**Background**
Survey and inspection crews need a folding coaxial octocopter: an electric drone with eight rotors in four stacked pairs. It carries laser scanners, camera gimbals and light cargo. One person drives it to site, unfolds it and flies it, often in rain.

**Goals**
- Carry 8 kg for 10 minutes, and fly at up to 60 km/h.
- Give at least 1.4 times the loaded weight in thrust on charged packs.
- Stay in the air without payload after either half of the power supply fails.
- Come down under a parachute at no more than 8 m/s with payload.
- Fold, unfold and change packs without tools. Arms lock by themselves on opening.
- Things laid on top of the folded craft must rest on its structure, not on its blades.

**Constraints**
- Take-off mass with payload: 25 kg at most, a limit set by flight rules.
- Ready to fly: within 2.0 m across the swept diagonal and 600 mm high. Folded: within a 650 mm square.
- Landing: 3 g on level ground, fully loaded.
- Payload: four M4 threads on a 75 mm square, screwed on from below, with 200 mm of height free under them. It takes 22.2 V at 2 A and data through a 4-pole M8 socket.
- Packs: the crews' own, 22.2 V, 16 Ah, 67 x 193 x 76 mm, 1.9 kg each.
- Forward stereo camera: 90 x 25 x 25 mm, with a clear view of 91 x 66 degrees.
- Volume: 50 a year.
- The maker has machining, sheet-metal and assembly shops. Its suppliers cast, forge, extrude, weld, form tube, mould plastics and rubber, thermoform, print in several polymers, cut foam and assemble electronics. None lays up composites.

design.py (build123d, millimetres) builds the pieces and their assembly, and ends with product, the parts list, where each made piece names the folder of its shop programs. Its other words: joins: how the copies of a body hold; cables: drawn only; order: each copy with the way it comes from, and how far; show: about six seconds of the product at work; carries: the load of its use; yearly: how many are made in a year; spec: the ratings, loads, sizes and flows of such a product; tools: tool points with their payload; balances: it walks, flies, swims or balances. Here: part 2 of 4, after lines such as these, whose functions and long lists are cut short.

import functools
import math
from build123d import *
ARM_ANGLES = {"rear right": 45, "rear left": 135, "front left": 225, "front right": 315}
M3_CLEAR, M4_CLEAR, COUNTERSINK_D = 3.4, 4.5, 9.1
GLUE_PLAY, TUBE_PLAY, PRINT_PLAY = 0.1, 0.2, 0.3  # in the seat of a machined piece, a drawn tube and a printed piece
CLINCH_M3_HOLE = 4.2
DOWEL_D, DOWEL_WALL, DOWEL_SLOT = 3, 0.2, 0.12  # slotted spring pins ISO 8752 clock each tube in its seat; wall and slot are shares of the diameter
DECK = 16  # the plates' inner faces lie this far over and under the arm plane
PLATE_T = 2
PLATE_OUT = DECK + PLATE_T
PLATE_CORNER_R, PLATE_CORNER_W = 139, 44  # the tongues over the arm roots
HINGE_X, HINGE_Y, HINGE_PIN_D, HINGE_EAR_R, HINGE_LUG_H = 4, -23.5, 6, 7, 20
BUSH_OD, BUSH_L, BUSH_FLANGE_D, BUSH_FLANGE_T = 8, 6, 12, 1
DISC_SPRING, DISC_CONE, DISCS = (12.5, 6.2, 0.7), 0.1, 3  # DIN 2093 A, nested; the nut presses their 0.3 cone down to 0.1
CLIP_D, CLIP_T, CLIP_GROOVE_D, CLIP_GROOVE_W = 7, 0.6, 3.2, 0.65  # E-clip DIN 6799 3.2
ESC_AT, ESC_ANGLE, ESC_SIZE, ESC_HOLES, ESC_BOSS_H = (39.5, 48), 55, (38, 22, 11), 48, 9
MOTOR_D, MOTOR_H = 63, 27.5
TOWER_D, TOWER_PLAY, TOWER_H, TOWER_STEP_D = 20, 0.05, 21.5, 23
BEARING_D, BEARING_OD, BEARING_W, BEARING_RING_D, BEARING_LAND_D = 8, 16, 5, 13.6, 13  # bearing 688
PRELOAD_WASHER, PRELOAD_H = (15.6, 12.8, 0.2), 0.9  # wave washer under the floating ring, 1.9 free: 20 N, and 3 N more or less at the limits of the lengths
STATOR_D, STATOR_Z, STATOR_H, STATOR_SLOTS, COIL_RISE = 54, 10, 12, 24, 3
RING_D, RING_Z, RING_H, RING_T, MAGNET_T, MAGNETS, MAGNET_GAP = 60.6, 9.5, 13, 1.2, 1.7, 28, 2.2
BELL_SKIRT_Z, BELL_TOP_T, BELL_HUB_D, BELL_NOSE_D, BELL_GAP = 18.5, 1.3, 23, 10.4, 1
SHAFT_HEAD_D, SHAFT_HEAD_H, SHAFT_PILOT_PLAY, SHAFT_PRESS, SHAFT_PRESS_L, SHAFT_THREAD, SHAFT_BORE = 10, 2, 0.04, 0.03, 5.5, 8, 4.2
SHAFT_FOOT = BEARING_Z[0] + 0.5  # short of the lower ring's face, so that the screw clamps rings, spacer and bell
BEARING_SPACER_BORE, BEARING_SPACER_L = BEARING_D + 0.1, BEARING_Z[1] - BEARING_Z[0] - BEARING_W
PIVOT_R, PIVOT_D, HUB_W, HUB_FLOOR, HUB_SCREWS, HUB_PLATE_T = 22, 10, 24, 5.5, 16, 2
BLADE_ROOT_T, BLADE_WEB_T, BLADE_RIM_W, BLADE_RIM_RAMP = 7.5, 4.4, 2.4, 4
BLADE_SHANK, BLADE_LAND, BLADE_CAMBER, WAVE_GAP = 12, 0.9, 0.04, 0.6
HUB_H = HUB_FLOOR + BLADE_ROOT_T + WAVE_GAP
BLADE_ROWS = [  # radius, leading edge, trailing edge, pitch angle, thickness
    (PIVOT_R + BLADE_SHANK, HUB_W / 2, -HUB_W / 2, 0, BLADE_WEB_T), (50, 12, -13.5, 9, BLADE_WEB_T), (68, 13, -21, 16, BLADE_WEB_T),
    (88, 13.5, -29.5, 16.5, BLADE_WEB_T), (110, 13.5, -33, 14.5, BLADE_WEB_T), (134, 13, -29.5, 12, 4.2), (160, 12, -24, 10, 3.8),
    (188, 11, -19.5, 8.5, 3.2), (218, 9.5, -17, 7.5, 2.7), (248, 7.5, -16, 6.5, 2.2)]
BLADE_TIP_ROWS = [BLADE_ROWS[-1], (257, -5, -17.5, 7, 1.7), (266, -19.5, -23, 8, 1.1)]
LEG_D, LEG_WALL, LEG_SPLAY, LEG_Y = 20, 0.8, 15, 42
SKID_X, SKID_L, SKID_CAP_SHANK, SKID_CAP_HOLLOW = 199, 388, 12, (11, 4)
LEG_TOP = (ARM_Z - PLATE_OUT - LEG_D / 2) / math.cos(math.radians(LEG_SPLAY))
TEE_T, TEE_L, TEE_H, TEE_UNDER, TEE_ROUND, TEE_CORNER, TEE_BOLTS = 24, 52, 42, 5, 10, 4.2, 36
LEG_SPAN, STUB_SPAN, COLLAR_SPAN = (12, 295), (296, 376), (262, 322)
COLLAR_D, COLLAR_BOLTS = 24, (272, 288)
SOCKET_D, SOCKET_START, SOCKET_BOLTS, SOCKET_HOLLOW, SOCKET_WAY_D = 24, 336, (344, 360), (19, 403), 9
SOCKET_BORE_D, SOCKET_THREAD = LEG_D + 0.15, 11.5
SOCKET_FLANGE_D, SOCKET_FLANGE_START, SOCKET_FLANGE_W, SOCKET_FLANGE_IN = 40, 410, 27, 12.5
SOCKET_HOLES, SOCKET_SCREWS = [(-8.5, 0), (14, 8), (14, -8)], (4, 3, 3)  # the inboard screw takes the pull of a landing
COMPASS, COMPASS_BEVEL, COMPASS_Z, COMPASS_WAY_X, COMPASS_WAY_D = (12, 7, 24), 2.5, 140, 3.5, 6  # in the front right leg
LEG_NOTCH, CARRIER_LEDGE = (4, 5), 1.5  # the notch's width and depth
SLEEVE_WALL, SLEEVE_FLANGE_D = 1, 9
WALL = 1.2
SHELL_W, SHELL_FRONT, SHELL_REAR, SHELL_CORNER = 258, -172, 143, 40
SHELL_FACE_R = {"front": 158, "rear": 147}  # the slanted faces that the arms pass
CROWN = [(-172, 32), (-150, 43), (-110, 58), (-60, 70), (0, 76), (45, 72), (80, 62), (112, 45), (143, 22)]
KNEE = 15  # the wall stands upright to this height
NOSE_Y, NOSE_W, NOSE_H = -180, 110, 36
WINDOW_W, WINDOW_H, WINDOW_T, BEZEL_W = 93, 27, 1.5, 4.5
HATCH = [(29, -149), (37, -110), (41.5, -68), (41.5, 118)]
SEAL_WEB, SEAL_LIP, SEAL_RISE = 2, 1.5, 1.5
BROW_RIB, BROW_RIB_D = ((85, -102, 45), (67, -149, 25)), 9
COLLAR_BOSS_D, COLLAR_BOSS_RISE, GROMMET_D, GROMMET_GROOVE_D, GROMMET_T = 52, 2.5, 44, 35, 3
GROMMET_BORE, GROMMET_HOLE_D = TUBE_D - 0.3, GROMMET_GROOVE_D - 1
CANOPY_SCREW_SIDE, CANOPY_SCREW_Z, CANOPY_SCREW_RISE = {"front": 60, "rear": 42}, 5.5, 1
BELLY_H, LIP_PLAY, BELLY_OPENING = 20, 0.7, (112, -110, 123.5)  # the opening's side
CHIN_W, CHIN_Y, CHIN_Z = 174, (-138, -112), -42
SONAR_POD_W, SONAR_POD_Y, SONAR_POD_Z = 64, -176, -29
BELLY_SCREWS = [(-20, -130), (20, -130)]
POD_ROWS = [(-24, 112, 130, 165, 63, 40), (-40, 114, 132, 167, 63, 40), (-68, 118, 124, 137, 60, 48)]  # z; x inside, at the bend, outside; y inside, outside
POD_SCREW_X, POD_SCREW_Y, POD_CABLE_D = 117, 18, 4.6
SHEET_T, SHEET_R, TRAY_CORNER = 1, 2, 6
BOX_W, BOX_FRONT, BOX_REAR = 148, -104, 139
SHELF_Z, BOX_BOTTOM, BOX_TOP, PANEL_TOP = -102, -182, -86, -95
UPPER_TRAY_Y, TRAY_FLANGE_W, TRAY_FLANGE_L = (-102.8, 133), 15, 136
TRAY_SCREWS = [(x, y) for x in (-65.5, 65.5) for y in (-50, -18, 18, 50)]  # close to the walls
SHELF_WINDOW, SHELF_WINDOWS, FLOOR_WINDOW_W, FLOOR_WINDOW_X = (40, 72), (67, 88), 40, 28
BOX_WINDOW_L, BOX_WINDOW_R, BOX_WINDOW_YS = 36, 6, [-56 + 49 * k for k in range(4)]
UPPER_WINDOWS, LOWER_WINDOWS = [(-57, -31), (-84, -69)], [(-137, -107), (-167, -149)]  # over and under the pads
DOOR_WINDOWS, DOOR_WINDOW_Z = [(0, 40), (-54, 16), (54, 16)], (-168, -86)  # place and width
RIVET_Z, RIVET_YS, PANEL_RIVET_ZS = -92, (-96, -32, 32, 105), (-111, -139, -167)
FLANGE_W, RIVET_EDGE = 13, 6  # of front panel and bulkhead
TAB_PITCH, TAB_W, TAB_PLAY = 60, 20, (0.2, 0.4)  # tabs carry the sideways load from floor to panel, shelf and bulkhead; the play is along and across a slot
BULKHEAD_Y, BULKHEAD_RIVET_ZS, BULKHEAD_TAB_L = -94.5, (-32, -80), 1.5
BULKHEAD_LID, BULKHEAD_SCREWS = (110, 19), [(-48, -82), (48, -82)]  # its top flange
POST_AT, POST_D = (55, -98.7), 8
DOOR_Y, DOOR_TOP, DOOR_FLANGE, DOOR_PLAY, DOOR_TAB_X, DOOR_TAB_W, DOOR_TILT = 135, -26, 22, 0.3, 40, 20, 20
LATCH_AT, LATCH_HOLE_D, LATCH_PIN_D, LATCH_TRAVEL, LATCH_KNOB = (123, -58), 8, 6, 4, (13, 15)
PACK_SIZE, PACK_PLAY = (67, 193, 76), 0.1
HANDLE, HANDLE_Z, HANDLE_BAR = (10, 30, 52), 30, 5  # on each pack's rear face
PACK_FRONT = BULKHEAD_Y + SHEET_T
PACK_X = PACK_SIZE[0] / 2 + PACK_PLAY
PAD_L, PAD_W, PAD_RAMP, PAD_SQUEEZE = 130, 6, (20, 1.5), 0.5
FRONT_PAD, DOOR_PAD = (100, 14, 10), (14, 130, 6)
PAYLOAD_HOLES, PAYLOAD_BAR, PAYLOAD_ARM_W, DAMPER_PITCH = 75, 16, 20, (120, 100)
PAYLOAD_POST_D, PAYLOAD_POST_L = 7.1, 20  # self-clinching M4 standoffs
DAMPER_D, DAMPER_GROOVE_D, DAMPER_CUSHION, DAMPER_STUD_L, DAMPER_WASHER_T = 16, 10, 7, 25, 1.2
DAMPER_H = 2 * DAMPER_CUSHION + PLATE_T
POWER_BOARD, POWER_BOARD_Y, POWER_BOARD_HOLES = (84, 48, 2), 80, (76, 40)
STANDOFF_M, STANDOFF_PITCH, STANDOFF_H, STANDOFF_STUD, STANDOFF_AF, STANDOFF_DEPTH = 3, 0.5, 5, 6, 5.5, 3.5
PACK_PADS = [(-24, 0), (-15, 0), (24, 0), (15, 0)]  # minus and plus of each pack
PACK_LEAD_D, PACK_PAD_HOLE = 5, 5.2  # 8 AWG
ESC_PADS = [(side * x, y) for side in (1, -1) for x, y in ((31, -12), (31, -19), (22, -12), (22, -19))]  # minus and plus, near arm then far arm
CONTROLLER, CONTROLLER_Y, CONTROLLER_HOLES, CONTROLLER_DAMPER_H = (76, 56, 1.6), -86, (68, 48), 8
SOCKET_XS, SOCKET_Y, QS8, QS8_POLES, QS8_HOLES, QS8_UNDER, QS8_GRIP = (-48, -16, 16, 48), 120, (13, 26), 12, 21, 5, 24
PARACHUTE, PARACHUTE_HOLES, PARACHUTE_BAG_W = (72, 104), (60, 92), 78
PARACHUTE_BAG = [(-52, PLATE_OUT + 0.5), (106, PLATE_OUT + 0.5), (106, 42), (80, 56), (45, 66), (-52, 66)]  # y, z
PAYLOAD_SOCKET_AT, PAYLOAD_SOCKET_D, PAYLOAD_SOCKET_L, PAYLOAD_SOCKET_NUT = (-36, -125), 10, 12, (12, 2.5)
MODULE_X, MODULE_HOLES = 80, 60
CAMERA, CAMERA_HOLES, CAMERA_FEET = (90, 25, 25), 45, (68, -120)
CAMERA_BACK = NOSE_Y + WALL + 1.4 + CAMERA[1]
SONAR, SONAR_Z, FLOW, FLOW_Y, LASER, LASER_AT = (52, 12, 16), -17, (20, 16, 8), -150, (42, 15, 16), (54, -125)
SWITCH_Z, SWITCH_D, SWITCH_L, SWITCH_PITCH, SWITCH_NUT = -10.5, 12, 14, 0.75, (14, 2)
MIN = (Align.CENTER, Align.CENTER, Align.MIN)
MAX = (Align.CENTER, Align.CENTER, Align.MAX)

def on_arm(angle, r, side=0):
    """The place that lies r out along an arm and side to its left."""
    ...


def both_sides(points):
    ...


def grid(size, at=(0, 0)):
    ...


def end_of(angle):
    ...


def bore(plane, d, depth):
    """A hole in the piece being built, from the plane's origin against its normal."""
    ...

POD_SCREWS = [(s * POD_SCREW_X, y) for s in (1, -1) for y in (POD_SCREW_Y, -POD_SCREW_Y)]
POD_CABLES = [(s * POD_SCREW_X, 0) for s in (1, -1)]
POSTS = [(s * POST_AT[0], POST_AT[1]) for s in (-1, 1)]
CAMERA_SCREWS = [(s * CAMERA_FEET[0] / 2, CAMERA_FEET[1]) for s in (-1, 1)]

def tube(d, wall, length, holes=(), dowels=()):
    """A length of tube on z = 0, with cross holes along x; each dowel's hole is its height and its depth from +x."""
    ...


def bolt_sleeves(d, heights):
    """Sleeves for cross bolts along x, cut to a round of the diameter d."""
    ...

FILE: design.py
def make_motor_shaft():
    """Pressed into the bell; its head is the propeller's pilot. The screw in its foot clamps the inner rings and carries thrust, but no torque."""
    with BuildPart() as shaft:
        with Locations((0, 0, MOTOR_H)):
            Cylinder((SHAFT_HEAD_D - SHAFT_PILOT_PLAY) / 2, SHAFT_HEAD_H, align=MIN)
            Cylinder((BEARING_D + SHAFT_PRESS) / 2, SHAFT_PRESS_L, align=MAX)
            Cylinder(BEARING_D / 2, MOTOR_H - SHAFT_FOOT, align=MAX)
        rims = shaft.edges().filter_by(GeomType.CIRCLE).sort_by(Axis.Z)
        chamfer([rims[0], rims[-1]], 0.3)
        Hole(SHAFT_BORE / 2)
        add(bore(Plane((0, 0, SHAFT_FOOT), z_dir=(0, 0, -1)), 5, SHAFT_THREAD), mode=Mode.SUBTRACT)
    return shaft.part


def make_stator():
    """Laminated core with a coil on every tooth, bought wound."""
    with BuildPart() as stator:
        with BuildSketch(Plane.XY.offset(STATOR_Z)):
            Circle(STATOR_D / 2)
            Circle(STATOR_D / 2 - 1.5, mode=Mode.SUBTRACT)
            with PolarLocations(STATOR_D / 2, STATOR_SLOTS, start_angle=180 / STATOR_SLOTS):
                Rectangle(4, 2, mode=Mode.SUBTRACT)
            with PolarLocations(20, STATOR_SLOTS):
                Rectangle(12, 2.4)
            Circle(15)
            Circle(TOWER_D / 2, mode=Mode.SUBTRACT)
        extrude(amount=STATOR_H)
        with BuildSketch(Plane.XY.offset(STATOR_Z - COIL_RISE)):
            with PolarLocations(20.2, STATOR_SLOTS):
                Trapezoid(6, 9, 83, rotation=90)
        extrude(amount=STATOR_H + 2 * COIL_RISE)
    return stator.part


def make_magnet_ring():
    with BuildPart() as ring:
        with BuildSketch(Plane.XY.offset(RING_Z + 0.5)):
            Circle(RING_D / 2 - RING_T / 2)
            Circle(RING_D / 2 - RING_T - MAGNET_T, mode=Mode.SUBTRACT)
            with PolarLocations(RING_D / 2 - RING_T, MAGNETS):
                Rectangle(6, MAGNET_GAP, mode=Mode.SUBTRACT)
        extrude(amount=STATOR_H)
        with BuildSketch(Plane.XY.offset(RING_Z)):
            Circle(RING_D / 2)
            Circle(RING_D / 2 - RING_T, mode=Mode.SUBTRACT)
        extrude(amount=RING_H)
    return ring.part


def washer(outer, inner, thick):
    return tube(outer, (outer - inner) / 2, thick)


def make_bearing_spacer():
    return washer(BELL_NOSE_D, BEARING_SPACER_BORE, BEARING_SPACER_L)


def make_bearing_inner():
    return washer(10.6, BEARING_D, BEARING_W)


def make_bearing_outer():
    with BuildPart() as ring:
        add(washer(BEARING_OD, BEARING_RING_D, BEARING_W))
        with Locations((0, 0, 0.3)):
            add(washer(BEARING_RING_D + 0.4, 10.7, BEARING_W - 0.6))
    return ring.part


def make_preload_washer():
    """Three waves, at its working height."""
    outer, inner, thick = PRELOAD_WASHER
    rise, turns = (PRELOAD_H - thick) / 2, range(0, 360, 10)
    rims = [Edge.make_spline([(*on_arm(a, d / 2), rise + rise * math.cos(math.radians(3 * a))) for a in turns], periodic=True) for d in (inner, outer)]
    with BuildPart() as spring:
        extrude(Face.make_surface_from_curves(*rims), amount=thick, dir=(0, 0, 1))
    return spring.part


# ======== Propellers
def make_propeller_hub():
    with BuildPart() as hub:
        with BuildSketch():
            SlotCenterToCenter(2 * PIVOT_R, HUB_W)
        extrude(amount=HUB_FLOOR)
        Box(2 * PIVOT_R - HUB_W - 0.5, HUB_W, HUB_H, align=MIN)  # stops the folded blades
        with GridLocations(2 * PIVOT_R, 0, 2, 1):
            Cylinder(PIVOT_D / 2, HUB_H, align=MIN)
            Hole(3 / 2)
        with GridLocations(0, HUB_SCREWS, 1, 2):
            Hole(M3_CLEAR / 2)
        Hole(SHAFT_HEAD_D / 2)
    return hub.part


def make_hub_plate():
    with BuildPart() as plate:
        with BuildSketch():
            SlotCenterToCenter(2 * PIVOT_R, HUB_W - 2)
        extrude(amount=HUB_PLATE_T)
        with Locations(*[place for s in (-1, 1) for place in ((s * PIVOT_R, 0), (0, s * HUB_SCREWS / 2))]):
            Hole(M3_CLEAR / 2)
    return plate.part


def aerofoil(row, hand):
    """Points from the leading to the trailing edge, on the back (1), the mean line (0) and the face (-1)."""
    radius, lead, trail, pitch, thick = row
    flat, lines = pitch == 0, {1: [], 0: [], -1: []}
    for u in (0, 0.08, 0.22, 0.42, 0.62, 0.82, 1):
        y = lead + (trail - lead) * u
        z = y * math.tan(math.radians(pitch)) + (0 if flat else 4 * BLADE_CAMBER * (lead - trail) * u * (1 - u))
        half = (thick if flat else BLADE_LAND + (thick - BLADE_LAND) * 2.6 * math.sqrt(u) * (1 - u)) / 2
        for side, line in lines.items():
            line.append(Vector(radius - PIVOT_R, hand * y, z + side * half))
    return lines


def aerofoil_edge(points):
    return Edge.make_spline(points, parameters=[0, 0.1, 0.24, 0.43, 0.62, 0.82, 1])


def blade_section(row, hand):
    lines = aerofoil(row, hand)
    back, face = lines[1], lines[-1]
    return Face(Wire([aerofoil_edge(back), Edge.make_line(back[-1], face[-1]), aerofoil_edge(face), Edge.make_line(face[0], back[0])]))


def blade(hand):
    """The pivot is the z axis and the thrust points to +z; hand 1 turns anticlockwise seen from above.
    A collar round the pivot and a rim that runs out along the shank carry the blade's pull."""
    gate, eye = 0.25 - HUB_W / 2, PIVOT_D / 2 + 0.1
    with BuildPart() as piece:
        with BuildSketch() as root:
            Circle(HUB_W / 2)
            Rectangle(BLADE_SHANK, HUB_W, align=(Align.MIN, Align.CENTER))
            Circle(eye, mode=Mode.SUBTRACT)
        extrude(amount=BLADE_ROOT_T / 2, both=True)
        with BuildSketch():
            with Locations((HUB_W / 2, 0)):
                SlotCenterToCenter(HUB_W, HUB_W - 2 * BLADE_RIM_W)
            Circle(eye + BLADE_RIM_W, mode=Mode.SUBTRACT)
        extrude(amount=BLADE_ROOT_T, both=True, mode=Mode.SUBTRACT)
        extrude(root.sketch, BLADE_WEB_T / 2, both=True)
        with BuildSketch(Plane.XZ):  # a flat for the gate, and the rim's ramps
            side = [(gate, BLADE_ROOT_T / 2), (BLADE_SHANK - BLADE_RIM_RAMP, BLADE_ROOT_T / 2), (BLADE_SHANK, BLADE_WEB_T / 2)]
            Polygon(*[(x, -z) for x, z in side], *reversed(side), align=None)
        extrude(amount=HUB_W, both=True, mode=Mode.INTERSECT)
        loft([blade_section(row, hand) for row in BLADE_ROWS])
        loft([blade_section(row, hand) for row in BLADE_TIP_ROWS], ruled=True)
    return piece.part


def make_blade_ccw():
    return blade(1)


def make_blade_cw():
    with BuildPart() as piece:
        add(mirror(blade(1), Plane.XZ, mode=Mode.PRIVATE))
    return piece.part


# ======== Landing gear: z runs up the leg, y along the skid
def cross_bolts(heights):
    return [bore(Plane((LEG_D, 0, z), z_dir=(1, 0, 0)), 3.2, 2 * LEG_D) for z in heights]


SOCKET_SEAT = Plane((0, 0, LEG_TOP - SOCKET_START)) * Rot(0, LEG_SPLAY, 0)  # the face under the lower plate


def make_leg_socket():
    seat = Plane(SOCKET_SEAT)
    with BuildPart() as socket:
        Cylinder(SOCKET_D / 2, LEG_TOP - SOCKET_START, align=MIN)
        with Locations((0, 0, SOCKET_FLANGE_START - SOCKET_START)):
            Cylinder(SOCKET_FLANGE_D / 2, 20, align=MIN)
        split(bisect_by=seat, keep=Keep.BOTTOM)
        with BuildSketch(seat):
            Rectangle(80, 80)
            with Locations((-SOCKET_FLANGE_IN, 0)):
                Rectangle(60, SOCKET_FLANGE_W, align=(Align.MIN, Align.CENTER), mode=Mode.SUBTRACT)
        extrude(amount=-18, mode=Mode.SUBTRACT)
        mouth = Plane((0, 0, 0), z_dir=(0, 0, -1))
        with Locations(mouth):
            CounterSinkHole(SOCKET_BORE_D / 2, LEG_D / 2 + 0.5, STUB_SPAN[1] - SOCKET_START, 90)
        add([bore(mouth, SOCKET_HOLLOW[0], SOCKET_HOLLOW[1] - SOCKET_START), bore(mouth, SOCKET_WAY_D, LEG_TOP)], mode=Mode.SUBTRACT)
        add(cross_bolts([z - SOCKET_START for z in SOCKET_BOLTS]), mode=Mode.SUBTRACT)
        add([bore(Plane(SOCKET_SEAT * Pos(x, y)), d, SOCKET_THREAD) for (x, y), d in zip(SOCKET_HOLES, SOCKET_SCREWS)], mode=Mode.SUBTRACT)
    return socket.part


def make_leg_stub():
    return tube(LEG_D, LEG_WALL, STUB_SPAN[1] - STUB_SPAN[0], [z - STUB_SPAN[0] for z in SOCKET_BOLTS])


def make_leg_collar():
    """Bonded on the stub; the leg comes out of it for packing."""
    length = COLLAR_SPAN[1] - COLLAR_SPAN[0]
    with BuildPart() as collar:
        Cylinder(COLLAR_D / 2, length, align=MIN)
        with Locations((0, 0, length)):
            CounterBoreHole(LEG_D / 2 - LEG_WALL, (LEG_D + TUBE_PLAY) / 2, COLLAR_SPAN[1] - STUB_SPAN[0])
        add(bore(Plane((0, 0, 0), z_dir=(0, 0, -1)), LEG_D + TUBE_PLAY, LEG_SPAN[1] - COLLAR_SPAN[0]), mode=Mode.SUBTRACT)
        rims = collar.edges().filter_by(GeomType.CIRCLE).group_by(Axis.Z)
        chamfer(rims[0] + rims[-1], 0.5)
        add(cross_bolts([z - COLLAR_SPAN[0] for z in COLLAR_BOLTS]), mode=Mode.SUBTRACT)
    return collar.part


def leg_notch(mouth, play=0):
    """The notch on the -y side of a leg's mouth, which lies at the height given."""
    with BuildSketch(Plane.XZ.offset(LEG_D / 2 - 2 * LEG_WALL)) as notch:
        with Locations((0, mouth)):
            SlotOverall(2 * LEG_NOTCH[1], LEG_NOTCH[0] - play, rotation=90)
    return notch.sketch


def make_leg_tube():
    """All four have the notch for the compass carrier's lug; the collar hides it"""
    length = LEG_SPAN[1] - LEG_SPAN[0]
    with BuildPart() as leg:
        add(tube(LEG_D, LEG_WALL, length, [z - LEG_SPAN[0] for z in COLLAR_BOLTS]))
        extrude(leg_notch(length), LEG_D, mode=Mode.SUBTRACT)
    return leg.part


def compass_outline(grow=0):
    with BuildSketch() as outline:
        Rectangle(COMPASS[0] + 2 * grow, COMPASS[1] + 2 * grow)
        chamfer(outline.vertices().group_by(Axis.X)[-1].sort_by(Axis.Y)[-1], COMPASS_BEVEL + 0.6 * grow)
    return outline.sketch


def make_compass_carrier():
    """Hangs in the leg by a lug, which sets its depth and lets it in only one way round; the collar's bolts pass its sleeves and hold it within a degree or two.
    The compass is bedded in a keyed pocket in its foot, at z = 0, and comes out with it when the leg is taken off"""
    d, length, bolts = LEG_D - 2 * LEG_WALL - PRINT_PLAY, LEG_SPAN[1] - COMPASS_Z, [z - COMPASS_Z for z in COLLAR_BOLTS]
    with BuildPart() as carrier:
        extrude(leg_notch(length, PRINT_PLAY / 2), 2 * LEG_WALL)
        Cylinder((LEG_D - PRINT_PLAY) / 2, length - PRINT_PLAY, align=MIN, mode=Mode.INTERSECT)
        add([tube(d, SLEEVE_WALL, length - PRINT_PLAY), bolt_sleeves(d, bolts)])
        Cylinder(d / 2, COMPASS[2] + CARRIER_LEDGE, align=MIN)
        chamfer(carrier.edges().group_by(Axis.Z)[0].sort_by(SortBy.LENGTH)[-1], 0.5)
        extrude(compass_outline(GLUE_PLAY), COMPASS[2], mode=Mode.SUBTRACT)
        with BuildSketch():  # the way of the lead and its plug
            RectangleRounded(COMPASS[0] - 2 * CARRIER_LEDGE, COMPASS[1] - CARRIER_LEDGE, 2)
        extrude(amount=COMPASS[2] + CARRIER_LEDGE, mode=Mode.SUBTRACT)
        add([bore(Plane((d, 0, z), z_dir=(1, 0, 0)), 3.2, 2 * d) for z in bolts], mode=Mode.SUBTRACT)
    return carrier.part


def make_skid_tee():
    """Its saddle is open below, so that the skid meets the ground."""
    with BuildPart() as tee:
        with BuildSketch(Plane.YZ) as outline:
            Polygon(*both_sides([(TEE_L / 2, -TEE_UNDER), (TEE_L / 2, TEE_T / 2), (TEE_T / 2, TEE_T / 2), (TEE_T / 2, TEE_H)]), align=None)
            fillet([v for v in outline.vertices() if abs(v.X) < TEE_L / 2 - 1 and v.Y < TEE_H - 1], TEE_CORNER)
        extrude(amount=TEE_T / 2, both=True)
        flanks = [e for e in tee.edges() if abs(e.center().X) > TEE_T / 2 - 0.1 and TEE_T / 2 - 0.1 < e.center().Z < TEE_H - 0.1]
        fillet(flanks, TEE_ROUND)
        add(bore(Plane((0, TEE_L, 0), z_dir=(0, 1, 0)), LEG_D + TUBE_PLAY, 2 * TEE_L), mode=Mode.SUBTRACT)
        with Locations((0, 0, TEE_H)):
            CounterSinkHole((LEG_D + TUBE_PLAY) / 2, LEG_D / 2 + 0.5, TEE_H - LEG_SPAN[0], 90)
        add([bore(Plane((TEE_T, s * TEE_BOLTS / 2, 0), z_dir=(1, 0, 0)), 3.2, 2 * TEE_T) for s in (-1, 1)], mode=Mode.SUBTRACT)
    return tee.part


SKID_HOLES = [SKID_L / 2 + y + s * TEE_BOLTS / 2 for y in (-LEG_Y, LEG_Y) for s in (-1, 1)]


def make_skid():
    return tube(LEG_D, LEG_WALL, SKID_L, SKID_HOLES)


def make_skid_cap():
    with BuildPart() as cap:
        Sphere(LEG_D / 2, arc_size1=0, align=MIN)
        Cylinder(LEG_D / 2 - LEG_WALL + 0.4, SKID_CAP_SHANK, align=MAX)
        chamfer(cap.edges().filter_by(GeomType.CIRCLE).sort_by(Axis.Z)[0], 1)
        add(bore(Plane((0, 0, -SKID_CAP_SHANK), z_dir=(0, 0, -1)), SKID_CAP_HOLLOW[0], SKID_CAP_SHANK + SKID_CAP_HOLLOW[1]), mode=Mode.SUBTRACT)
    return cap.part


# ======== Covers
@functools.cache
def shell_plan(inset=0):
    """The outline of the rim on which canopy and belly meet."""
    side, nose, tail = SHELL_W / 2 - inset, SHELL_FRONT + inset, SHELL_REAR - inset
    front, rear = ((SHELL_FACE_R[end] - inset) * math.sqrt(2) for end in ("front", "rear"))
    with BuildSketch() as plan:
        Polygon(*both_sides([(front + nose, nose), (side, side - front), (side, rear - side), (rear - tail, tail)]), align=None)
        fillet([v for v in plan.vertices() if abs(v.X) > side - 1], SHELL_CORNER - inset)
    return plan.sketch


def read_off(points, at):
    """The height at one place of a curve that is given as points."""
    (a, p), (b, q) = next(((u, v) for u, v in zip(points, points[1:]) if v[0] >= at), points[-2:])
    return p + (q - p) * (at - a) / (b - a)


@functools.cache
def dome(inset=0):
    """The canopy's skin, lofted through arches that stand on the rim and reach the crown line."""
    crown = Edge.make_spline([(y, z, 0) for y, z in CROWN])
    ridge = [tuple(crown @ (k / 100) + (crown % (k / 100)).cross(Vector(0, 0, inset)))[:2] for k in range(101)]
    flank = [e for e in shell_plan(inset).edges() if e.center().X > 1]
    widths = sorted({(round((e @ (k / 20)).Y, 4), round((e @ (k / 20)).X, 4)) for e in flank for k in range(21)})
    arches, count = [], 26
    for k in range(count + 1):
        y = widths[0][0] + (widths[-1][0] - widths[0][0]) * k / count
        half, top = read_off(widths, y), read_off(ridge, y)
        knee = min(KNEE, 0.55 * (top + inset))
        side = [(half, -inset if inset > 0 else 0), (half, knee * 0.6)] + [(half * math.cos(math.radians(a)), knee + (top - knee) * math.sin(math.radians(a))) for a in (9, 24, 41, 58, 74)]
        points = [Vector(x, y, z) for x, z in [*side, (0, top), *[(-x, z) for x, z in reversed(side)]]]
        steps = [0, 10, 24, 42, 68, 100, 134]
        arch = Edge.make_spline(points, parameters=[*steps, 170, *[340 - s for s in reversed(steps)]])
        arches.append(Wire([arch, Edge.make_line(points[-1], points[0])]))
    return Solid.make_loft(arches)


@functools.cache
def hatch_prism(grow):
    with BuildPart() as prism:
        with BuildSketch(Plane.XY.offset(20)) as outline:
            Polygon(*both_sides(HATCH), align=None)
            fillet([v for v in outline.vertices() if HATCH[0][1] < v.Y < HATCH[-1][1]], 150)
            fillet([v for v in outline.vertices() if v.Y < HATCH[0][1] + 0.1 or v.Y > HATCH[-1][1] - 0.1], 5)
            if grow:
                offset(amount=grow)
        extrude(amount=80)
    return prism.part


def arm_face(angle, out=0, side=0, z=0):
    """A plane on the slanted face that an arm passes; its normal points outward."""
    return Plane((*on_arm(angle, SHELL_FACE_R[end_of(angle)] + out, side), z), x_dir=(0, 0, 1), z_dir=(*on_arm(angle, 1), 0))


def canopy_screw_face(angle, out):
    toward_middle = 1 if angle in (45, 225) else -1
    return arm_face(angle, out, toward_middle * CANOPY_SCREW_SIDE[end_of(angle)], CANOPY_SCREW_Z)


def collar_bosses(inset, depth):
    with BuildPart() as boss:
        with Locations((0, 0, COLLAR_BOSS_RISE - inset)):
            Cylinder(COLLAR_BOSS_D / 2 - inset, depth - 2 * inset, align=MAX)
        if not inset:
            fillet(boss.edges().sort_by(Axis.Z)[-1], 2)
    return [arm_face(a).location * boss.part for a in ARM_ANGLES.values()]


def grommet_holes():
    return [bore(arm_face(a, 6), GROMMET_HOLE_D, 12) for a in ARM_ANGLES.values()]


def nose(inset):
    with BuildPart() as block:
        with BuildSketch(Plane.XZ.offset(-NOSE_Y - inset)) as face:
            with Locations((0, -1)):
                Rectangle(NOSE_W - 2 * inset, NOSE_H + 1 - inset, align=(Align.CENTER, Align.MIN))
            fillet(face.vertices().group_by(Axis.Y)[-1], 11 - inset)
        extrude(amount=-38 - 4 * inset)
        if not inset:
            fillet([e for e in block.edges().group_by(Axis.Y)[0] if e.center().Z > 0], 1.5)
    return block.part


WINDOW_PLANE = Plane((0, NOSE_Y, NOSE_H / 2), x_dir=(1, 0, 0), z_dir=(0, -1, 0))


def make_canopy():
    with BuildPart() as canopy:
        add([dome(), nose(0), *collar_bosses(0, 18)])
        for side in (-1, 1):
            start, end = (Vector(side * x, y, z) for x, y, z in BROW_RIB)
            add(bore(Plane(end, z_dir=end - start), BROW_RIB_D, (end - start).length))
        add([dome(WALL), nose(WALL), *collar_bosses(WALL, 22)], mode=Mode.SUBTRACT)
        add([bore(canopy_screw_face(a, CANOPY_SCREW_RISE), 9, CANOPY_SCREW_RISE + WALL + LIP_PLAY) for a in ARM_ANGLES.values()])
        split(bisect_by=Plane.XY)
        add([hatch_prism(SEAL_WEB), *grommet_holes(), *[bore(canopy_screw_face(a, 2), M3_CLEAR, 6) for a in ARM_ANGLES.values()]], mode=Mode.SUBTRACT)
        with BuildSketch(WINDOW_PLANE):
            SlotOverall(WINDOW_W, WINDOW_H)
        extrude(amount=3, both=True, mode=Mode.SUBTRACT)
    return canopy.part


def make_hatch():
    """The parachute pushes it out of its seal."""
    with BuildPart() as hatch:
        add(dome())
        add(hatch_prism(0), mode=Mode.INTERSECT)
        add(dome(WALL), mode=Mode.SUBTRACT)
    return hatch.part


def make_hatch_seal():
    """An H section whose lips grip the edges of canopy and hatch; drawn as fitted"""
    with BuildPart() as edges:
        add(dome())
        add(hatch_prism(SEAL_WEB + 2 * SEAL_LIP), mode=Mode.INTERSECT)
        add([dome(WALL), hatch_prism(SEAL_WEB) - hatch_prism(0)], mode=Mode.SUBTRACT)
    with BuildPart() as seal:
        add(dome(-SEAL_RISE))
        add(hatch_prism(SEAL_WEB + SEAL_LIP), mode=Mode.INTERSECT)
        add([hatch_prism(-SEAL_LIP), dome(WALL + SEAL_RISE)], mode=Mode.SUBTRACT)
        add(edges.part, mode=Mode.SUBTRACT)
    return seal.part


def make_bezel():
    with BuildPart() as bezel:
        with BuildSketch():
            SlotOverall(WINDOW_W + BEZEL_W, WINDOW_H + BEZEL_W)
            SlotOverall(WINDOW_W - BEZEL_W, WINDOW_H - BEZEL_W, mode=Mode.SUBTRACT)
        extrude(amount=1.5)
        chamfer(bezel.edges().group_by(Axis.Z)[-1], 0.6)
    return bezel.part


def make_window():
    with BuildPart() as window:
        with BuildSketch():
            SlotOverall(WINDOW_W - 1, WINDOW_H - 1)
        extrude(amount=WINDOW_T)
    return window.part


def belly_body(inset):
    floor = BELLY_H - PLATE_OUT if inset else 0
    with BuildPart() as body:
        extrude(shell_plan(inset), floor - BELLY_H)
        if not inset:
            fillet(body.edges().group_by(Axis.Z)[0], 3)
        split(bisect_by=Plane((0, CHIN_Y[0], 1.2 * inset - BELLY_H), z_dir=(0, 16, 34)))
        with BuildPart() as chin:
            with BuildSketch(Plane.XY.offset(CHIN_Z + inset)):
                with Locations((0, sum(CHIN_Y) / 2)):
                    RectangleRounded(CHIN_W - 2 * inset, CHIN_Y[1] - CHIN_Y[0] - 2 * inset, 9 - inset)
            extrude(amount=-CHIN_Z - 8)
            chamfer(chin.edges().group_by(Axis.Z)[0], 4 - 0.6 * inset)
        with BuildSketch(Plane.XZ.offset(-SONAR_POD_Y - inset)) as pod:
            with Locations((0, -inset)):
                Rectangle(SONAR_POD_W - 2 * inset, -SONAR_POD_Z - 2 * inset, align=(Align.CENTER, Align.MAX))
            fillet(pod.vertices().group_by(Axis.Y)[0], 3 - inset)
        extrude(amount=SONAR_POD_Y - CHIN_Y[0] - 4)
    return body.part


SONAR_PLANE = Plane((0, SONAR_POD_Y, SONAR_Z), x_dir=(1, 0, 0), z_dir=(0, -1, 0))
SWITCH_PLANE = Plane((0, SHELL_REAR, SWITCH_Z), x_dir=(1, 0, 0), z_dir=(0, 1, 0))


def make_belly():
    with BuildPart() as belly:
        add([belly_body(0), *collar_bosses(0, 9.5)])
        with Locations((0, NOSE_Y, 0)):
            Box(NOSE_W, 16, WALL, align=(Align.CENTER, Align.MIN, Align.MAX))
        add(belly_body(WALL), mode=Mode.SUBTRACT)
        split(bisect_by=Plane.XY, keep=Keep.BOTTOM)
        # a lip inside the canopy's rim keeps the rain out
        extrude(shell_plan(WALL / 2) - shell_plan(2 * WALL + LIP_PLAY), -2)
        extrude(shell_plan(WALL + LIP_PLAY) - shell_plan(2 * WALL + LIP_PLAY), 3)
        for angle in ARM_ANGLES.values():
            with BuildSketch(canopy_screw_face(angle, -WALL - LIP_PLAY)):
                with Locations((-CANOPY_SCREW_Z / 2 - 1, 0)):
                    RectangleRounded(CANOPY_SCREW_Z + 11, 10, 2)
            extrude(amount=-6)
        add([*collar_bosses(WALL, 9.5), *grommet_holes(), *[bore(canopy_screw_face(a, -WALL - LIP_PLAY), 4, 6) for a in ARM_ANGLES.values()]], mode=Mode.SUBTRACT)
        with BuildSketch(Plane.XY.offset(-PLATE_OUT)):  # box, legs and screw heads pass the floor
            diagonal, (side, front, rear) = (PLATE_CORNER_R - 1) * math.sqrt(2), BELLY_OPENING
            Polygon(*both_sides([(diagonal + front, front), (side, side - diagonal), (side, diagonal - side), (diagonal - rear, rear)]), align=None)
            with Locations(*[(x, SOCKET_Y) for x in SOCKET_XS]):
                Rectangle(QS8[0] + 2 * PRINT_PLAY, QS8[1] + 2 * PRINT_PLAY)
            with Locations(*POD_SCREWS):
                Circle(M3_CLEAR / 2)
        extrude(amount=-4, mode=Mode.SUBTRACT)
        with Locations(*[(x, y, 1 - DECK) for x, y in POD_CABLES]):  # bushes line the plate's holes
            Cylinder(POD_CABLE_D / 2 + 1.1, PLATE_T + 1, align=MAX)
            Hole(POD_CABLE_D / 2, 8)
        with Locations(*[(x, y, -PLATE_OUT) for x, y in BELLY_SCREWS]):
            Cylinder(4.5, -CHIN_Z - PLATE_OUT - 1, align=MAX)
            Hole(4 / 2, 8)
        with BuildSketch(SONAR_PLANE):
            RectangleRounded(SONAR[0] + 0.8, SONAR[2] + 0.8, 2)
        extrude(amount=-WALL, mode=Mode.SUBTRACT)
        with BuildSketch(Plane.XY.offset(CHIN_Z)):
            with Locations(LASER_AT):
                SlotOverall(32, 10)
            with Locations(PAYLOAD_SOCKET_AT):
                Circle(PAYLOAD_SOCKET_D / 2 + PRINT_PLAY)
        extrude(amount=WALL, mode=Mode.SUBTRACT)
        add([bore(Plane((0, FLOW_Y, SONAR_POD_Z), z_dir=(0, 0, -1)), 10, WALL), bore(SWITCH_PLANE, SWITCH_D + 0.5, WALL)], mode=Mode.SUBTRACT)
    return belly.part


def pod_body(inset):
    sections = []
    for (z, inside, bend, outside, wide, narrow), rise in zip(POD_ROWS, (-inset, 0, inset)):
        half = [(inside - inset, wide - inset), (bend - inset / 3, wide - inset), (outside - 1.3 * inset, narrow - inset / 2)]
        sections.append(Face(Wire.make_polygon([(x, y, z + rise) for x, y in half + [(x, -y) for x, y in reversed(half)]])))
    with BuildPart() as body:
        loft(sections, ruled=True)
    return body.part


def make_side_pod():
    """Fairs the leg sockets and houses a radio."""
    with BuildPart() as pod:
        add(pod_body(0))
        add(pod_body(WALL), mode=Mode.SUBTRACT)
        with Locations(*[(x, y, -BELLY_H) for x, y in POD_SCREWS[:2]]):
            Cylinder(4.5, 10, align=MAX)
            Hole(4 / 2, 8)
        with Locations((*POD_CABLES[0], -BELLY_H)):
            Hole(POD_CABLE_D / 2 + 1, 8)
    return pod.part


def make_arm_grommet():
    """z = 0 is the cover's outer face."""
    with BuildPart() as grommet:
        Cylinder(GROMMET_D / 2, GROMMET_T, align=MIN)
        fillet(grommet.edges().sort_by(Axis.Z)[-1], 1.5)
        Cylinder(GROMMET_GROOVE_D / 2, WALL, align=MAX)
        with Locations((0, 0, -WALL)):
            Cylinder(GROMMET_HOLE_D / 2 + 2, 1.2, align=MAX)
        Hole(GROMMET_BORE / 2)
    return grommet.part


def make_camera_mount():
    with BuildPart() as mount:
        with Locations((0, CAMERA_BACK, NOSE_H / 2)):
            Box(CAMERA_FEET[0] + 10, 3, 20, align=(Align.CENTER, Align.MIN, Align.CENTER))
        with Locations(*[(x, CAMERA_BACK, PLATE_OUT) for x, y in CAMERA_SCREWS]):
            Box(10, CAMERA_FEET[1] - CAMERA_BACK + 5, 4, align=(Align.CENTER, Align.MIN, Align.MIN))
            Box(10, CAMERA_FEET[1] - CAMERA_BACK - 6, 10, align=(Align.CENTER, Align.MIN, Align.MIN))
        with Locations(*CAMERA_SCREWS):
            Hole(M3_CLEAR / 2, 40)
        back = lambda x: Plane((x, CAMERA_BACK, NOSE_H / 2), z_dir=(0, -1, 0))
        add([bore(back(-CAMERA_HOLES / 2), M3_CLEAR, 3), bore(back(CAMERA_HOLES / 2), M3_CLEAR, 3), bore(back(0), 14, 3)], mode=Mode.SUBTRACT)
    return mount.part

# ======== Battery box
def bent_strip(points, radius, plane):
    """The section of a bent sheet whose outer face runs through the points, turning left."""
    with BuildSketch(plane) as section:
        with BuildLine():
            FilletPolyline(*points, radius=radius + SHEET_T)
            offset(amount=SHEET_T, side=Side.LEFT)
        make_face()
    return section.sketch


def side_holes(places, d):
    return [bore(Plane((BOX_W, y, z), z_dir=(1, 0, 0)), d, 2 * BOX_W) for y, z in places]


def wall_windows(rows):
    with BuildSketch(Plane.YZ) as windows:
        for low, high in rows:
            with Locations(*[(y, (low + high) / 2) for y in BOX_WINDOW_YS]):
                RectangleRounded(BOX_WINDOW_L, high - low, BOX_WINDOW_R)
    return windows.sketch


TRAY_HALF = BOX_W / 2 - SHEET_T
TRAY_RIVETS, PANEL_RIVETS = [(y, RIVET_Z) for y in RIVET_YS], [(BOX_FRONT + FLANGE_W - RIVET_EDGE, z) for z in PANEL_RIVET_ZS]
BULKHEAD_RIVETS = [(BULKHEAD_Y + FLANGE_W - RIVET_EDGE, z) for z in BULKHEAD_RIVET_ZS]
RIVET_HOLE = 3.1
TAB_SLOT = (TAB_W + TAB_PLAY[0], SHEET_T + TAB_PLAY[1])
UPPER_TRAY_PROFILE = both_sides([(TRAY_FLANGE_W - TRAY_HALF, -PLATE_OUT), (-TRAY_HALF, -PLATE_OUT), (-TRAY_HALF, SHELF_Z)])
LOWER_TRAY_PROFILE = both_sides([(-BOX_W / 2, BOX_TOP), (-BOX_W / 2, BOX_BOTTOM)])
PANEL_PROFILE = both_sides([(-TRAY_HALF, BOX_FRONT + FLANGE_W), (-TRAY_HALF, BOX_FRONT)])
BULKHEAD_PROFILE = both_sides([(SHEET_T - TRAY_HALF, BULKHEAD_Y + FLANGE_W), (SHEET_T - TRAY_HALF, BULKHEAD_Y)])
BULKHEAD_LID_PROFILE = [(BULKHEAD_Y + BULKHEAD_LID[1], -PLATE_OUT), (BULKHEAD_Y, -PLATE_OUT), (BULKHEAD_Y, BULKHEAD_RIVET_ZS[0])]
DOOR_HALF = BOX_W / 2 + DOOR_PLAY
DOOR_PROFILE = both_sides([(DOOR_HALF, DOOR_Y + SHEET_T - DOOR_FLANGE), (DOOR_HALF, DOOR_Y + SHEET_T)])


def make_upper_tray():
    front, rear = UPPER_TRAY_Y
    with BuildPart() as tray:
        extrude(bent_strip(UPPER_TRAY_PROFILE, SHEET_R, Plane.XZ.offset(-rear)), rear - front)
        with Locations(*[(0, s * (TRAY_FLANGE_L / 2 + 50), -PLATE_OUT) for s in (-1, 1)]):
            Box(BOX_W, 100, 2 * (SHEET_R + SHEET_T + 1), mode=Mode.SUBTRACT)
        with BuildSketch(Plane.XY.offset(SHELF_Z)):
            with Locations((0, rear)):
                RectangleRounded(126, 2 * (rear - PACK_FRONT - PACK_SIZE[1]), 5)
            with Locations(*grid(SHELF_WINDOWS)):
                RectangleRounded(*SHELF_WINDOW, 12)
            with Locations(*POSTS):
                Circle(M3_CLEAR / 2)
            with Locations((0, BULKHEAD_Y + SHEET_T / 2)), GridLocations(TAB_PITCH, 0, 2, 1):
                Rectangle(*TAB_SLOT)
        extrude(amount=SHEET_T, mode=Mode.SUBTRACT)
        with Locations((0, BOX_FRONT, SHELF_Z)), GridLocations(TAB_PITCH, 0, 2, 1):
            Box(TAB_W, front - BOX_FRONT, SHEET_T, align=(Align.CENTER, Align.MIN, Align.MIN))
        extrude(wall_windows(UPPER_WINDOWS), BOX_W, both=True, mode=Mode.SUBTRACT)
        with Locations(*[(x, y, -PLATE_OUT) for x, y in TRAY_SCREWS]):
            Hole(CLINCH_M3_HOLE / 2, SHEET_T)
        add(side_holes(TRAY_RIVETS + BULKHEAD_RIVETS, RIVET_HOLE) + side_holes([LATCH_AT], LATCH_PIN_D + 0.4), mode=Mode.SUBTRACT)
    return tray.part


def make_lower_tray():
    with BuildPart() as tray:
        extrude(bent_strip(LOWER_TRAY_PROFILE, TRAY_CORNER, Plane.XZ.offset(-BOX_REAR)), BOX_REAR - BOX_FRONT)
        with BuildSketch(Plane.XY.offset(BOX_BOTTOM)):
            with Locations(*[(s * FLOOR_WINDOW_X, y) for s in (-1, 1) for y in BOX_WINDOW_YS]):
                RectangleRounded(FLOOR_WINDOW_W, BOX_WINDOW_L, BOX_WINDOW_R)
            with Locations((-DOOR_TAB_X, DOOR_Y + SHEET_T / 2), (DOOR_TAB_X, DOOR_Y + SHEET_T / 2)):
                Rectangle(DOOR_TAB_W + 0.4, SHEET_T + 0.8)
            with Locations((0, BOX_FRONT + SHEET_T / 2)), GridLocations(TAB_PITCH, 0, 2, 1):
                Rectangle(*TAB_SLOT)
            with Locations(*grid(DAMPER_PITCH)):
                Circle(4 / 2)
        extrude(amount=SHEET_T, mode=Mode.SUBTRACT)
        extrude(wall_windows(LOWER_WINDOWS), BOX_W, both=True, mode=Mode.SUBTRACT)
        add(side_holes(TRAY_RIVETS + PANEL_RIVETS, RIVET_HOLE), mode=Mode.SUBTRACT)
    return tray.part


def make_front_panel():
    """Braces the lower storey: its tabs stand in the floor, and the shelf's tabs end flush in its slots"""
    flat = TRAY_HALF - SHEET_R - SHEET_T
    with BuildPart() as panel:
        extrude(bent_strip(PANEL_PROFILE, SHEET_R, Plane.XY.offset(PANEL_RIVET_ZS[-1] - RIVET_EDGE)), PANEL_RIVET_ZS[0] - PANEL_RIVET_ZS[-1] + 2 * RIVET_EDGE)
        with BuildSketch(Plane.XZ.offset(-BOX_FRONT)) as face:
            with Locations((0, PANEL_TOP)):
                Rectangle(2 * flat - 2, PANEL_TOP - BOX_BOTTOM - SHEET_T - 0.3, align=(Align.CENTER, Align.MAX))
            fillet(face.vertices(), 3)
            with Locations((0, BOX_BOTTOM + SHEET_T)), GridLocations(TAB_PITCH, 0, 2, 1):
                Rectangle(TAB_W, 2 * SHEET_T)
            with Locations((0, SHELF_Z + SHEET_T / 2)), GridLocations(TAB_PITCH, 0, 2, 1):
                Rectangle(*TAB_SLOT, mode=Mode.SUBTRACT)
        extrude(amount=-SHEET_T)
        add(side_holes(PANEL_RIVETS, RIVET_HOLE), mode=Mode.SUBTRACT)
    return panel.part


def make_bulkhead():
    """The dark wall behind the posts braces the upper storey sideways and stops its packs: it is screwed to the frame, riveted to both walls, and its tabs stand in the shelf."""
    bend, (top, low), shelf = SHEET_R + SHEET_T, BULKHEAD_RIVET_ZS, SHELF_Z + SHEET_T
    with BuildPart() as bulkhead:
        with BuildSketch(Plane.XZ.offset(-BULKHEAD_Y)) as web:
            with Locations((0, shelf)):
                Rectangle(2 * (TRAY_HALF - SHEET_T - bend - 1), -PLATE_OUT - bend - 1 - shelf, align=(Align.CENTER, Align.MIN))
            fillet(web.vertices(), 2)
            with Locations((0, shelf)), GridLocations(TAB_PITCH, 0, 2, 1):
                RectangleRounded(TAB_W, 2 * BULKHEAD_TAB_L, 0.5)
        extrude(amount=-SHEET_T)
        extrude(bent_strip(BULKHEAD_PROFILE, SHEET_R, Plane.XY.offset(low - RIVET_EDGE)), top - low + 2 * RIVET_EDGE)
        extrude(bent_strip(BULKHEAD_LID_PROFILE, SHEET_R, Plane.YZ), BULKHEAD_LID[0] / 2, both=True)
        with Locations(*[(x, y, -PLATE_OUT) for x, y in BULKHEAD_SCREWS]):
            Hole(CLINCH_M3_HOLE / 2, SHEET_T)
        add(side_holes(BULKHEAD_RIVETS, RIVET_HOLE), mode=Mode.SUBTRACT)
    return bulkhead.part


def make_battery_door(latch_hole=LATCH_HOLE_D):
    """Two tabs stand in the floor, and two spring plungers in its flanges hold it shut; with their knobs pulled it tilts and lifts off"""
    outer, sill = DOOR_Y + SHEET_T, BOX_BOTTOM + SHEET_T
    with BuildPart() as door:
        extrude(bent_strip(DOOR_PROFILE, SHEET_R, Plane.XY.offset(LATCH_AT[1] - 20)), 40)
        with BuildSketch(Plane.XZ.offset(-outer)) as face:
            with Locations((0, DOOR_TOP)):
                Rectangle(BOX_W - 2 * (SHEET_R + SHEET_T + 1), DOOR_TOP - sill, align=(Align.CENTER, Align.MAX))
            fillet(face.vertices(), 5)
            with Locations((-DOOR_TAB_X, sill), (DOOR_TAB_X, sill)):
                RectangleRounded(DOOR_TAB_W, 6, 1)
            for x, width in DOOR_WINDOWS:
                with Locations((x, sum(DOOR_WINDOW_Z) / 2)):
                    RectangleRounded(width, DOOR_WINDOW_Z[1] - DOOR_WINDOW_Z[0], BOX_WINDOW_R, mode=Mode.SUBTRACT)
        extrude(amount=SHEET_T)
        add(side_holes([LATCH_AT], latch_hole), mode=Mode.SUBTRACT)
    return door.part


POST_L, POST_THREAD = -PLATE_OUT - SHELF_Z - SHEET_T, 8


def make_box_post():
    """Carries the shelf's front edge."""
    with BuildPart() as post:
        Cylinder(POST_D / 2, POST_L, align=MIN)
        chamfer(post.edges().filter_by(GeomType.CIRCLE), 0.4)
        add([bore(Plane.XY.offset(POST_L), 3, POST_THREAD + 2), bore(Plane((0, 0, 0), z_dir=(0, 0, -1)), 3, POST_THREAD + 2)], mode=Mode.SUBTRACT)
    return post.part


def slab(size, corner):
    with BuildPart() as piece:
        with BuildSketch():
            RectangleRounded(size[0], size[1], corner)
        extrude(amount=size[2])
    return piece.part


# The room between the packs and the wall or roof on which each pad sits
PAD_GAPS = {"side": TRAY_HALF - SHEET_T - PACK_X - PACK_SIZE[0] / 2, "lower side": TRAY_HALF - PACK_X - PACK_SIZE[0] / 2,
            "top": -PLATE_OUT - SHELF_Z - SHEET_T - PACK_SIZE[2], "shelf": SHELF_Z - BOX_BOTTOM - SHEET_T - PACK_SIZE[2]}


def pad(gap):
    """A strip of soft foam (0.15 MPa) that stands on its edge, y = 0. It is faced with slip tape, and its ramps lead a pack in; each presses with 8 to 17 N."""
    high = gap + PAD_SQUEEZE
    with BuildPart() as strip:
        with BuildSketch():
            Polygon(*both_sides([(PAD_L / 2, 0), (PAD_L / 2, high - PAD_RAMP[1]), (PAD_L / 2 - PAD_RAMP[0], high)]), align=None)
        extrude(amount=PAD_W)
    return strip.part


def make_side_pad():
    return pad(PAD_GAPS["side"])


def make_lower_side_pad():
    return pad(PAD_GAPS["lower side"])


def make_top_pad():
    return pad(PAD_GAPS["top"])


def make_shelf_pad():
    return pad(PAD_GAPS["shelf"])


def make_front_pad():
    return slab(FRONT_PAD, 4)


def make_door_pad():
    return slab(DOOR_PAD, 2)


def make_payload_plate():
    """A square frame with an arm to each damper. Four standoffs reach down past the dampers' studs, so that a payload of any size is screwed on from below."""
    with BuildPart() as plate:
        with BuildSketch():
            Rectangle(PAYLOAD_HOLES + PAYLOAD_BAR, PAYLOAD_HOLES + PAYLOAD_BAR)
            for post, damper in zip(grid((PAYLOAD_HOLES, PAYLOAD_HOLES)), grid(DAMPER_PITCH)):
                SlotCenterPoint((Vector(post) + Vector(damper)) / 2, damper, PAYLOAD_ARM_W)
            RectangleRounded(PAYLOAD_HOLES - PAYLOAD_BAR, PAYLOAD_HOLES - PAYLOAD_BAR, 12, mode=Mode.SUBTRACT)
        extrude(amount=PLATE_T)
        with Locations(*grid(DAMPER_PITCH)):
            Hole(DAMPER_GROOVE_D / 2)
        with Locations(*grid((PAYLOAD_HOLES, PAYLOAD_HOLES))):
            Hole(PAYLOAD_POST_D / 2)
    return plate.part


# ======== Boards
def board(size, holes, wires=()):
    with BuildPart() as piece:
        add(slab(size, 3))
        with Locations(*grid(holes)):
            Hole(3.2 / 2)
        for places, d in wires:
            with Locations(*places):
                Hole(d / 2)
    return piece.part


def make_power_board():
    return board(POWER_BOARD, POWER_BOARD_HOLES, [(PACK_PADS, PACK_PAD_HOLE), (ESC_PADS, 3)])


def make_flight_controller():
    return board(CONTROLLER, CONTROLLER_HOLES)


# ======== Bought units
def make_speed_controller():
    with BuildPart() as unit:
        add(slab(ESC_SIZE, 2))
        with BuildSketch(Plane.XY.offset(ESC_BOSS_H)):
            SlotCenterToCenter(ESC_HOLES, 7)
            with GridLocations(ESC_HOLES, 0, 2, 1):
                Circle(3.2 / 2, mode=Mode.SUBTRACT)
        extrude(amount=ESC_SIZE[2] - ESC_BOSS_H)
    return unit.part


def make_battery_pack():
    with BuildPart() as pack:
        Box(*PACK_SIZE, align=(Align.CENTER, Align.MIN, Align.MIN))
        fillet(pack.edges().filter_by(Axis.Y), 5)
        with BuildSketch(Plane.YZ):
            with Locations((PACK_SIZE[1], HANDLE_Z)):
                RectangleRounded(2 * HANDLE[1], HANDLE[2], 2 * HANDLE_BAR)
                RectangleRounded(2 * (HANDLE[1] - HANDLE_BAR), HANDLE[2] - 2 * HANDLE_BAR, HANDLE_BAR, mode=Mode.SUBTRACT)
        extrude(amount=HANDLE[0] / 2, both=True)
    return pack.part


def plug_outline(inset):
    with BuildSketch() as outline:
        Rectangle(QS8[0] - 2 * inset, QS8[1] - 2 * inset)
        chamfer(outline.vertices().group_by(Axis.Y)[-1], 3 - 0.6 * inset)
    return outline.sketch


def make_pack_socket():
    """QS8, keyed by two bevels beside its minus pole; its flange lies on z = 0 and holds two nuts."""
    with BuildPart() as socket:
        extrude(plug_outline(0), 10)
        extrude(plug_outline(0), -QS8_UNDER)
        with BuildSketch():
            SlotCenterToCenter(QS8_HOLES, 6.5)
            with GridLocations(QS8_HOLES, 0, 2, 1):
                Circle(3 / 2, mode=Mode.SUBTRACT)
        extrude(amount=3)
        extrude(Pos(0, 0, -QS8_UNDER) * plug_outline(1.2), 10, mode=Mode.SUBTRACT)
    return socket.part


def make_pack_plug():
    with BuildPart() as plug:
        extrude(plug_outline(1.2), 10)
        extrude(plug_outline(0), -QS8_GRIP)
    return plug.part


def make_parachute():
    """The launcher stands between the plates with the bridle made fast in its base, and the packed canopy fills the room under the hatch."""
    with BuildPart() as unit:
        with BuildSketch(Plane.YZ):
            Polygon(*PARACHUTE_BAG, align=None)
        extrude(amount=PARACHUTE_BAG_W / 2, both=True)
        fillet([e for e in unit.edges() if e.center().Z > PLATE_OUT + 1 and abs(e.center().X) > 1], 4)
        with Locations((0, 0, -DECK)):
            add(slab((*PARACHUTE, 2 * PLATE_OUT + 4), 6))
            with Locations(*grid(PARACHUTE_HOLES)):
                Cylinder(4 / 2, 8, align=MIN, mode=Mode.SUBTRACT)
    return unit.part


def make_compass():
    """Its bevelled corner marks its axes, and its lead leaves the top."""
    with BuildPart() as unit:
        extrude(compass_outline(), COMPASS[2])
    return unit.part


def make_payload_socket():
    """M8 socket; its flange lies on z = 0, and the plug comes from +z."""
    with BuildPart() as socket:
        Cylinder(13 / 2, 3, align=MIN)
        Cylinder(PAYLOAD_SOCKET_D / 2, PAYLOAD_SOCKET_L, align=MAX)
        add(bore(Plane.XY.offset(3), 8, 7), mode=Mode.SUBTRACT)
        with Locations((0, 0, 2.5)):
            Cylinder(5.4 / 2, 7, align=MAX)
    return socket.part


def make_latch_body():
    """Clinched in the door's flange, whose outer face is z = 0."""
    with BuildPart() as body:
        Cylinder(LATCH_KNOB[0] / 2 - 1, LATCH_KNOB[1] / 2, align=MIN)
        Cylinder(LATCH_HOLE_D / 2, SHEET_T, align=MAX)
        Hole(LATCH_PIN_D / 2 + 0.05)
    return body.part


def make_latch_pin():
    with BuildPart() as pin:
        with Locations((0, 0, LATCH_KNOB[1] / 2)):
            Cylinder(LATCH_KNOB[0] / 2, LATCH_KNOB[1] / 2, align=MIN)
            Cylinder(LATCH_PIN_D / 2, LATCH_KNOB[1] / 2 + SHEET_T + LATCH_TRAVEL - DOOR_PLAY, align=MAX)
        rims = pin.edges().filter_by(GeomType.CIRCLE).sort_by(Axis.Z)
        chamfer([rims[0], rims[-1]], 1)
    return pin.part


def module_ears():
    with BuildPart() as ears:
        with BuildSketch():
            SlotCenterToCenter(MODULE_HOLES, 9, rotation=90)
            with GridLocations(0, MODULE_HOLES, 1, 2):
                Circle(3.2 / 2, mode=Mode.SUBTRACT)
        extrude(amount=3)
    return ears.part


def make_vision_computer():
    with BuildPart() as unit:
        add([slab((56, 50, 22), 3), module_ears()])
        with Locations((0, 0, 22)), GridLocations(0, 6, 1, 7):
            Box(60, 3, 6, align=MAX, mode=Mode.SUBTRACT)
    return unit.part


def make_satellite_receiver():
    with BuildPart() as unit:
        Cylinder(25, 17, align=MIN)
        fillet(unit.edges().sort_by(Axis.Z)[-1], 5)
        add(module_ears())
    return unit.part


def make_stereo_camera():
    """Its back lies on z = 0, and it looks along +z."""
    with BuildPart() as camera:
        with BuildSketch():
            SlotOverall(CAMERA[0], CAMERA[2])
        extrude(amount=CAMERA[1])
        with Locations(*[(x, 0, CAMERA[1]) for x in (-32, -17, 12, 33)]):
            Hole(4, 0.4)
        with GridLocations(CAMERA_HOLES, 0, 2, 1):
            Cylinder(3 / 2, 4, align=MIN, mode=Mode.SUBTRACT)
    return camera.part


def make_sonar():
    """Its sealed face is flush with the cover, and a flange lies behind it."""
    with BuildPart() as sonar:
        with Locations((0, 0, -SONAR[1])):
            add(slab((SONAR[0], SONAR[2], SONAR[1]), 2))
        with Locations((0, 0, -WALL - 1.5)):
            add(slab((SONAR[0] + 5, SONAR[2] + 3, 1.5), 2))
    return sonar.part


def make_arming_switch():
    with BuildPart() as switch:
        Cylinder(SWITCH_D / 2 + 1, 1.5, align=MIN)
        Cylinder(SWITCH_D / 2 - 2, 2.2, align=MIN)
        Cylinder(SWITCH_D / 2, SWITCH_L, align=MAX)
    return switch.part


def hexagon(across, height, hole):
    with BuildPart() as piece:
        with BuildSketch():
            RegularPolygon(across / 2, 6, major_radius=False)
            Circle(hole / 2, mode=Mode.SUBTRACT)
        extrude(amount=height)
    return piece.part


def make_switch_nut():
    """The belly's floor keeps it from turning while the switch is screwed in."""
    return hexagon(*SWITCH_NUT, SWITCH_D)


def make_standoff():
    undercut = 1.5 * STANDOFF_PITCH
    with BuildPart() as standoff:
        Cylinder(0.59 * STANDOFF_AF, STANDOFF_H, align=MIN)
        chamfer(standoff.edges().filter_by(GeomType.CIRCLE), 0.08 * STANDOFF_AF)
        with BuildSketch():
            RegularPolygon(STANDOFF_AF / 2, 6, major_radius=False, rotation=30)
        extrude(amount=STANDOFF_H, mode=Mode.INTERSECT)
        with Locations((0, 0, STANDOFF_H)):
            Cylinder(STANDOFF_M / 2, STANDOFF_DEPTH, align=MAX, mode=Mode.SUBTRACT)
        Cylinder(STANDOFF_M / 2 - 0.65 * STANDOFF_PITCH, undercut, align=MAX)
        with Locations((0, 0, -undercut)):
            Cylinder(STANDOFF_M / 2, STANDOFF_STUD - undercut, align=MAX)
        chamfer(standoff.edges().group_by(Axis.Z)[0], 0.6 * STANDOFF_PITCH)
    return standoff.part


def make_board_damper():
    with BuildPart() as damper:
        Cylinder(3.5, CONTROLLER_DAMPER_H, align=MIN)
        Cylinder(3 / 2, 4, align=MAX)
        add(bore(Plane.XY.offset(CONTROLLER_DAMPER_H), 3, 4.5), mode=Mode.SUBTRACT)
    return damper.part


def make_payload_damper():
    """The payload presses on its lower cushion. The stud passes through the plate, and its washer holds it even if the rubber is gone."""
    with BuildPart() as damper:
        add(washer(DAMPER_D, 4.2, DAMPER_H))
        with Locations((0, 0, DAMPER_CUSHION)):
            add(washer(DAMPER_D, DAMPER_GROOVE_D, PLATE_T), mode=Mode.SUBTRACT)
    return damper.part


def make_disc_spring():
    """As fitted; its outer edge stands on z = 0."""
    outer, inner, thick = DISC_SPRING
    with BuildPart() as disc:
        with BuildSketch(Plane.XZ):
            Polygon((outer / 2, 0), (outer / 2, thick), (inner / 2, thick + DISC_CONE), (inner / 2, DISC_CONE), align=None)
        revolve(axis=Axis.Z)
    return disc.part


def spring_pin(d, length):
    with BuildPart() as pin:
        Cylinder(d / 2, length, align=MAX)
        chamfer(pin.edges().filter_by(GeomType.CIRCLE), d * DOWEL_WALL / 2)
        Hole(d / 2 - d * DOWEL_WALL)
        Box(d * DOWEL_SLOT, d, length, align=(Align.CENTER, Align.MAX, Align.MAX), mode=Mode.SUBTRACT)
    return pin.part


def make_hinge_bush():
    with BuildPart() as bush:
        Cylinder(BUSH_OD / 2, BUSH_L - BUSH_FLANGE_T, align=MAX)
        chamfer(bush.edges().sort_by(Axis.Z)[0], 0.3)
        Cylinder(BUSH_FLANGE_D / 2, BUSH_FLANGE_T, align=MIN)
        Hole(HINGE_PIN_D / 2)
    return bush.part


def screw(kind, d, length):
    """ISO 4762 cap, ISO 7380 button or ISO 10642 countersunk screw."""
    with BuildPart() as piece:
        Cylinder(d / 2, length, align=MAX)
        chamfer(piece.edges().sort_by(Axis.Z)[0], 0.12 * d)
        if kind == "cap":
            top, (head, key) = d, {3: (5.5, 2.5), 4: (7, 3)}[d]
            Cylinder(head / 2, top, align=MIN)
        elif kind == "button":
            top, key = 0.55 * d, {3: 2, 4: 2.5, 5: 3}[d]
            with BuildSketch(Plane.XZ):
                with BuildLine():
                    Polyline((0.4 * d, top), (0, top), (0, 0), (0.95 * d, 0), (0.95 * d, 0.08 * d))
                    RadiusArc((0.95 * d, 0.08 * d), (0.4 * d, top), -d)
                make_face()
            revolve(axis=Axis.Z)
        else:
            top, key = 0, 2.5
            Cone(d / 2, 1.12 * d, 0.62 * d, align=MAX)
        with BuildSketch(Plane.XY.offset(top)):
            RegularPolygon(key / 2, 6, major_radius=False)
        extrude(amount=-0.4 * d, mode=Mode.SUBTRACT)
    return piece.part


def lock_nut(d):
    """ISO 10511."""
    across, metal, height = {3: (5.5, 2.4, 4), 4: (7, 3.2, 5), 5: (8, 4.7, 6.2)}[d]
    with BuildPart() as nut:
        add([hexagon(across, metal, d), washer(across - 0.3, d, height)])
    return nut.part


def make_pin_clip():
    with BuildPart() as clip:
        with BuildSketch():
            Circle(CLIP_D / 2)
            Circle(CLIP_GROOVE_D / 2, mode=Mode.SUBTRACT)
            Polygon((0, 0), (4, -3), (4, 3), align=None, mode=Mode.SUBTRACT)
        extrude(amount=CLIP_T)
    return clip.part


def clinch_nut(d, shank, outer, height):
    with BuildPart() as nut:
        Cylinder(outer / 2, height, align=MIN)
        Cylinder(shank / 2, 0.9, align=MAX)
        Hole(d / 2)
    return nut.part


def make_rivet():
    with BuildPart() as rivet:
        Cylinder(3 / 2, 2 * SHEET_T, align=MAX)
        with BuildSketch(Plane.XZ):
            with BuildLine():
                Polyline((0, 1.8), (0, 0), (2.65, 0))
                RadiusArc((2.65, 0), (0, 1.8), -2.85)
            make_face()
        revolve(axis=Axis.Z)
        mirror(about=Plane.XY.offset(-SHEET_T))
    return rivet.part


def make_insert():
    with BuildPart() as insert:
        Cylinder(4 / 2, 5, align=MAX)
        Hole(3 / 2)
    return insert.part
